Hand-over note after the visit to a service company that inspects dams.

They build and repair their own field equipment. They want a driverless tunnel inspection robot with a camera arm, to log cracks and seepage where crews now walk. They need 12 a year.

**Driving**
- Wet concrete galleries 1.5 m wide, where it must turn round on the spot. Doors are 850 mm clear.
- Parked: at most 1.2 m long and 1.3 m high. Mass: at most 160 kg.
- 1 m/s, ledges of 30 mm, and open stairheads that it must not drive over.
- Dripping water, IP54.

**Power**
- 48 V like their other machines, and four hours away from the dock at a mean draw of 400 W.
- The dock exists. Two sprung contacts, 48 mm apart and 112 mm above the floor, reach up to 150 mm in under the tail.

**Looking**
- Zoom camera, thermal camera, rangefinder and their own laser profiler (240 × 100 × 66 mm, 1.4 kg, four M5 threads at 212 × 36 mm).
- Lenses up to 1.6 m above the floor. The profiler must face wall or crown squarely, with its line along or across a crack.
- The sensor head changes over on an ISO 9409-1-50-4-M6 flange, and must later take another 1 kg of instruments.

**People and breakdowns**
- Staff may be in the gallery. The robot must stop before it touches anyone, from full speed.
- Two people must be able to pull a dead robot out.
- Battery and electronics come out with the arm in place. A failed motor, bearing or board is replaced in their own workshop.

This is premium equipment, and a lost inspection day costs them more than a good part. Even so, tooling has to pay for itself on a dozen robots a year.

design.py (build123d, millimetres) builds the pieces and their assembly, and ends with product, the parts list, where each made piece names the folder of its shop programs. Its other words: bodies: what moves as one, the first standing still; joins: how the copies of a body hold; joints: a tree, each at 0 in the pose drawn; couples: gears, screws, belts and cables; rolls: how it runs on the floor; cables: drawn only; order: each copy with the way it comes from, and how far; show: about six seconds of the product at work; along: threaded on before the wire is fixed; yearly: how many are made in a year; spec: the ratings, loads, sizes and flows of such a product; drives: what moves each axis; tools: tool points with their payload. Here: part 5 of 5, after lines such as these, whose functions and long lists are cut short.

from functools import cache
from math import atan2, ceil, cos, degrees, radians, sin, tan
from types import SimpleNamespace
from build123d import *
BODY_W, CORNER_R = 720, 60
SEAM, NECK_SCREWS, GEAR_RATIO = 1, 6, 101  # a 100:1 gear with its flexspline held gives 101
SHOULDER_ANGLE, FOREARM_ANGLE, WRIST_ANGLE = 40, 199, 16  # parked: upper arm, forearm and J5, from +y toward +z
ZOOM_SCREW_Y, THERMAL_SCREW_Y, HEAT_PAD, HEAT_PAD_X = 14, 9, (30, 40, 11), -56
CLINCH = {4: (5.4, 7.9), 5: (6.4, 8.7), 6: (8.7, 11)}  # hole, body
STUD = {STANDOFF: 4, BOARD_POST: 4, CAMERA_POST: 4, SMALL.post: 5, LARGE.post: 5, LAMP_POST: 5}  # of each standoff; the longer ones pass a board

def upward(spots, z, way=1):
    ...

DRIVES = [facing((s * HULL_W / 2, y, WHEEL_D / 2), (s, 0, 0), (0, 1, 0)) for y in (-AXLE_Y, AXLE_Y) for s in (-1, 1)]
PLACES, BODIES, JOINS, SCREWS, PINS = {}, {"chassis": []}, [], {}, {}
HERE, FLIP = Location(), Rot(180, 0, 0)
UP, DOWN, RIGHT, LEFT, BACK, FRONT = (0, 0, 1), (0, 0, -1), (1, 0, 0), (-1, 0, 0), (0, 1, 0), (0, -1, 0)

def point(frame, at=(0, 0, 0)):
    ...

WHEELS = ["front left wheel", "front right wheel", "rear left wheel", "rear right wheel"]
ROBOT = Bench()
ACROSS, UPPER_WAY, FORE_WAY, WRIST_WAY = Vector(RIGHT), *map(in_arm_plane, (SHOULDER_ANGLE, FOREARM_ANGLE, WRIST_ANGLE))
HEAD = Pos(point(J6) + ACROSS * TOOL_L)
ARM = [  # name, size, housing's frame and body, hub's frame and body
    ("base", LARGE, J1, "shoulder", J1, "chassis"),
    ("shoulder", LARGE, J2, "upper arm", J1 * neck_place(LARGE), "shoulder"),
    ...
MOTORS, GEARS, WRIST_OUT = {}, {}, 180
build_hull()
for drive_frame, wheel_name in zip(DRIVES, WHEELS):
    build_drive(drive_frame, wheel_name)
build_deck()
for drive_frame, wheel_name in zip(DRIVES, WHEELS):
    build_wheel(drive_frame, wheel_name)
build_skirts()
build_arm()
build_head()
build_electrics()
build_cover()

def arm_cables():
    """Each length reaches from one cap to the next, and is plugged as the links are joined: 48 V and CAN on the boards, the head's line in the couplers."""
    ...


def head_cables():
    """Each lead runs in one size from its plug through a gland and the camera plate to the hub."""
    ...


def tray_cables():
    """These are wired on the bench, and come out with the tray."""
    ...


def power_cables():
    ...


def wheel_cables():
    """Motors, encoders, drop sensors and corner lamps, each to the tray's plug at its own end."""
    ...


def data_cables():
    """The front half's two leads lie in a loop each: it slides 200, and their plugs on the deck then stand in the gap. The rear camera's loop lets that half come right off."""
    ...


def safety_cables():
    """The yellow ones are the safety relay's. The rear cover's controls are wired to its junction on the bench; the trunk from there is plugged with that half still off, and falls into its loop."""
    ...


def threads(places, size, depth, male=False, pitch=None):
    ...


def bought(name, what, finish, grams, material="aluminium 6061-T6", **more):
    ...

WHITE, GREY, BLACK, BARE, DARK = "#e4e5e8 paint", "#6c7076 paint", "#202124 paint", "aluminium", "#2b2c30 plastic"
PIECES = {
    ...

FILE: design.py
    **bought("Profiler plug", "straight M12 plug 24 V 2 A, moulded onto a 5 mm lead", "black plastic", 20, "PA6", threads=threads([Pos(0, 0, 8)], 12, 8, True, 1)),
    **bought("Rangefinder", "laser rangefinder 24 V 2 W", DARK, 130),
    **bought("Zoom camera", "zoom camera block, 10 x, 12 V 4 W", "black plastic", 110, threads=threads(upward([(0, s * ZOOM_SCREW_Y) for s in (-1, 1)], 0, -1), 3, 7)),
    **bought("Thermal camera", "thermal camera core, 5 V 1 W", "black plastic", 55, threads=threads(upward([(0, s * THERMAL_SCREW_Y) for s in (-1, 1)], 0, -1), 3, 7)),
    **bought("Lamp window", "hard-coated ring window 90 x 44 x 3", "clear", 17, "PC"), **bought("Lens seal", "black foam light seal 26 x 32 x 3.5", "black rubber", 0.2, "foam"),
    **bought("Desiccant", "silica gel sachet 5 g, self-adhesive", "white plastic", 6, "PA6"),
    **bought("Camera window", "anti-reflection coated window 38 x 3", "clear", 8, "glass"), **bought("Thermal window", "germanium window 32 x 3", "#30343c plastic", 13, "glass"),
    **bought("Board heat pad", "thermal gap pad 6 W/mK, die-cut, 16 thick when free", "#d88c8c rubber", 18, "silicone"),
    **bought("Heat pad", "thermal gap pad 30 x 40 x 11", "#d88c8c rubber", 30, "silicone"),
    **{f"Standoff M3x{length}": {"bought": f"hexagon standoff M3 x {length}, male and female", "finish": "brass", "material": "brass C360", "grams": round(length / 5, 1),
                                 "threads": threads([HERE], 3, STUD[length], True) + threads([Pos(0, 0, length)], 3, 7)} for length in STUD},
    **{name: {"bought": standard, "finish": "blackened steel" if name.startswith("Sunk") else "steel"} for name, standard in SCREWS.items()},
    **{f"Clinch nut M{size}": {"bought": f"CLINCH M{size}"} for size in CLINCH}, "Lock nut M8": {"bought": "ISO7040 M8"}, "Sensor nut": {"bought": "ISO4035 M12x1"},
    "Cable gland": {"bought": "GLAND M12", "finish": "nickel"}, "Profiler gland": {"bought": "GLAND M12", "finish": "black plastic"}, "Flange pin": {"bought": "ISO2338 6x16"},
    "Nut M8 with thread lock": {"bought": "ISO4032 M8"}, "Bezel screw": {"bought": "TAPPING 2.2x9.5", "finish": "steel"},
}

# From the parked pose: the shoulder 100 degrees each way from upright over the deck, the elbow 160 from stretched
FOLD = FOREARM_ANGLE - SHOULDER_ANGLE
RANGES = {"shoulder": [-10 - SHOULDER_ANGLE, 190 - SHOULDER_ANGLE], "elbow": [-160 - FOLD, 160 - FOLD],
          "head roll": [-175, 35]}  # the bare flange turns 175 each way, but the head overhangs the wrist and would meet the yaw joint
# Within these ranges the controller keeps the links off each other and off the shell; there are no hard stops
AXES = {"base": UP, "wrist yaw": tuple(WRIST_WAY)}


def arm_joints():
    joints, couples, drives = [], [], []
    for i, (name, j, frame, body, _, hub_body) in enumerate(ARM):
        hinge = {"type": "hinge", "at": list(point(frame, (0, 0, sum(j.gear_z) / 2))), "axis": list(AXES.get(name, RIGHT))}
        parent, child = (hub_body, body) if i < 3 else (body, hub_body)
        joints += [{"name": name, "on": parent, "moves": child, "range": RANGES.get(name, [-175, 175]), **hinge}, {"name": f"{name} rotor", "on": body, "moves": f"{name} rotor", **hinge}]
        couples.append({"follows": f"{name} rotor", "drive": name, "ratio": -GEAR_RATIO if i < 3 else GEAR_RATIO, "between": GEARS[name], "unit": True})
        drives.append({"joint": name, "by": MOTORS[name], "rated": j.rated, "peak": j.peak, "speed": j.speed, "brake": True})
    return joints, couples, drives


ARM_JOINTS, COUPLES, ARM_DRIVES = arm_joints()

product = {
    "name": "Tunnel inspection robot with camera arm",
    "yearly": 12,
    "pieces": PIECES,
    "bodies": BODIES,
    "joins": JOINS,  # "press" of a tyre: its beads are squeezed between the rim halves by the wheel's screws; "glue" of foams and pads: their own adhesive film
    "joints": [{"name": name, "type": "hinge", "on": "chassis", "moves": name, "at": list(point(frame, (0, 0, 40))), "axis": [1, 0, 0]} for name, frame in zip(WHEELS, DRIVES)] + ARM_JOINTS,
    "couples": COUPLES,
    "drives": [{"joint": name, "by": [f"Gearmotor-{i}", f"Gearmotor output-{i}"], "rated": 39, "peak": 96, "speed": 468, "brake": True} for i, name in enumerate(WHEELS, 1)] + ARM_DRIVES,
    "rolls": {"along": [0, -1, 0], "wheels": [[name, f"Tyre-{i}"] for i, name in enumerate(WHEELS, 1)]},
    "tools": [{"on": "Tool flange-1", "at": list(point(HEAD)), "payload_kg": 1}],  # the arm's 5 kg, less the 4 kg head that is drawn
    # Rails
    #   48 V, 40 A: battery (its output is dead while the key switch is off; charged through the two contacts), by the 60 A main fuse to contactor and power board
    #   48 V drive rail, 37 A: from the contactor to the power board, then by a fuse each to the two wheel drivers (18 A, fused at 30)
    #         and to the arm controller (fused at 15; it holds the arm's mean draw to 11 A, and the arm is parked while the wheels run)
    #   24 V, 10 A: first converter, for safety relay, radio stop, contactor coil, the wheel drivers' lamp outputs and the switch, whose ports feed router and lidar
    #   12 V, 20 A: second converter, for both computers; the two converters share a 10 A fuse
    #         behind each converter, a 5 A fuse guards each lead: to the safety relay (with the brake release) and the switch, and to each computer
    #   24 V, 12 V and 5 V in the head: from its hub, which takes 1 A from the arm's bus
    # Loads and inputs; whatever leaves the tray, but for the battery's two leads, passes its front or rear plug
    #   each wheel motor and its brake: a channel of the front or rear wheel driver, 7 mm cable; its encoder: the same driver, 4 mm cable
    #   drop sensors and corner lamps: inputs and outputs of the nearer wheel driver; both drivers: CAN from the first computer
    #   each arm motor and brake: a plug each on the joint's own drive board; both encoder rings: read heads on that board
    #   drive boards: 48 V (2 x 1.5 mm2) and CAN from the arm controller, through the arm connector and from board to board; the last board's terminator is bridged
    #   head: 48 V from the last board's outlet, and one Ethernet pair from the arm controller, through the arm connector and a coupler in each joint, to the flange connector;
    #         a black (supply) and a green (data) lead to the hub in the camera box, and from there to profiler, zoom camera, thermal camera, rangefinder and lamp board
    #   the arm's wires are plugged untwisted with each joint in the middle of its range
    #   depth cameras: USB, the rear one of the first computer and the front one of the second
    #   speed: 1 m/s only while lidar and front camera both find 1500 ahead free; else, and astern, 0.3 m/s. Each computer closes one channel of the relay's
    #         third circuit, and opens it if it stalls, or if its sensor finds something in its way within 600 at full speed or 200 at the low one,
    #         or within 100 on any side in a turn on the spot, whose corners are held to 0.3 m/s; the dock's own outline is left out.
    #         These sensors have no safety rating, and don't see beside the rear corners
    #   both stop buttons, radio stop, both safety edges and the rear bumper: to the safety relay, which drops the contactor and, on two channels, the safe torque off
    #         of both wheel drivers and the arm controller; all brakes then close, whatever the motors feed back; the key resets it
    #   brake release: while it is held, 24 V from the first converter or the rescue socket lifts the wheels' brakes or, through the arm's bus and
    #         with the windings shorted, the arm's; its cores run in the relay's cables
    # Each cable is drawn without its plugs
    "cables": tray_cables() + power_cables() + wheel_cables() + data_cables() + safety_cables() + arm_cables() + head_cables(),
    "order": ROBOT.steps,
    "show": [
        {"move": {"roll": 500}, "seconds": 1.2},
        {"move": {"shoulder": 45, "elbow": -100}, "seconds": 1.2},
        {"move": {"base": 90, "elbow": -195, "wrist pitch": 130, "head roll": 10}, "seconds": 1.4},
        {"light": True, "seconds": 0.3},
        {"move": {"wrist yaw": 30, "head roll": -25, "shoulder": 25}, "seconds": 0.8},
        {"move": {"wrist yaw": -30, "base": 55}, "seconds": 0.8},
        {"move": {"base": 0, "shoulder": 45, "elbow": -100, "wrist pitch": 0, "wrist yaw": 0, "head roll": 0}, "seconds": 1.2},
        {"move": {"shoulder": 0, "elbow": 0}, "seconds": 1},
    ],
    "spec": {
        "size": [BODY_W, None, 1150],
        "grams": 124000,
        "volts": 48, "watts": 400, "run_hours": 4, "ip": 54,
    },
}
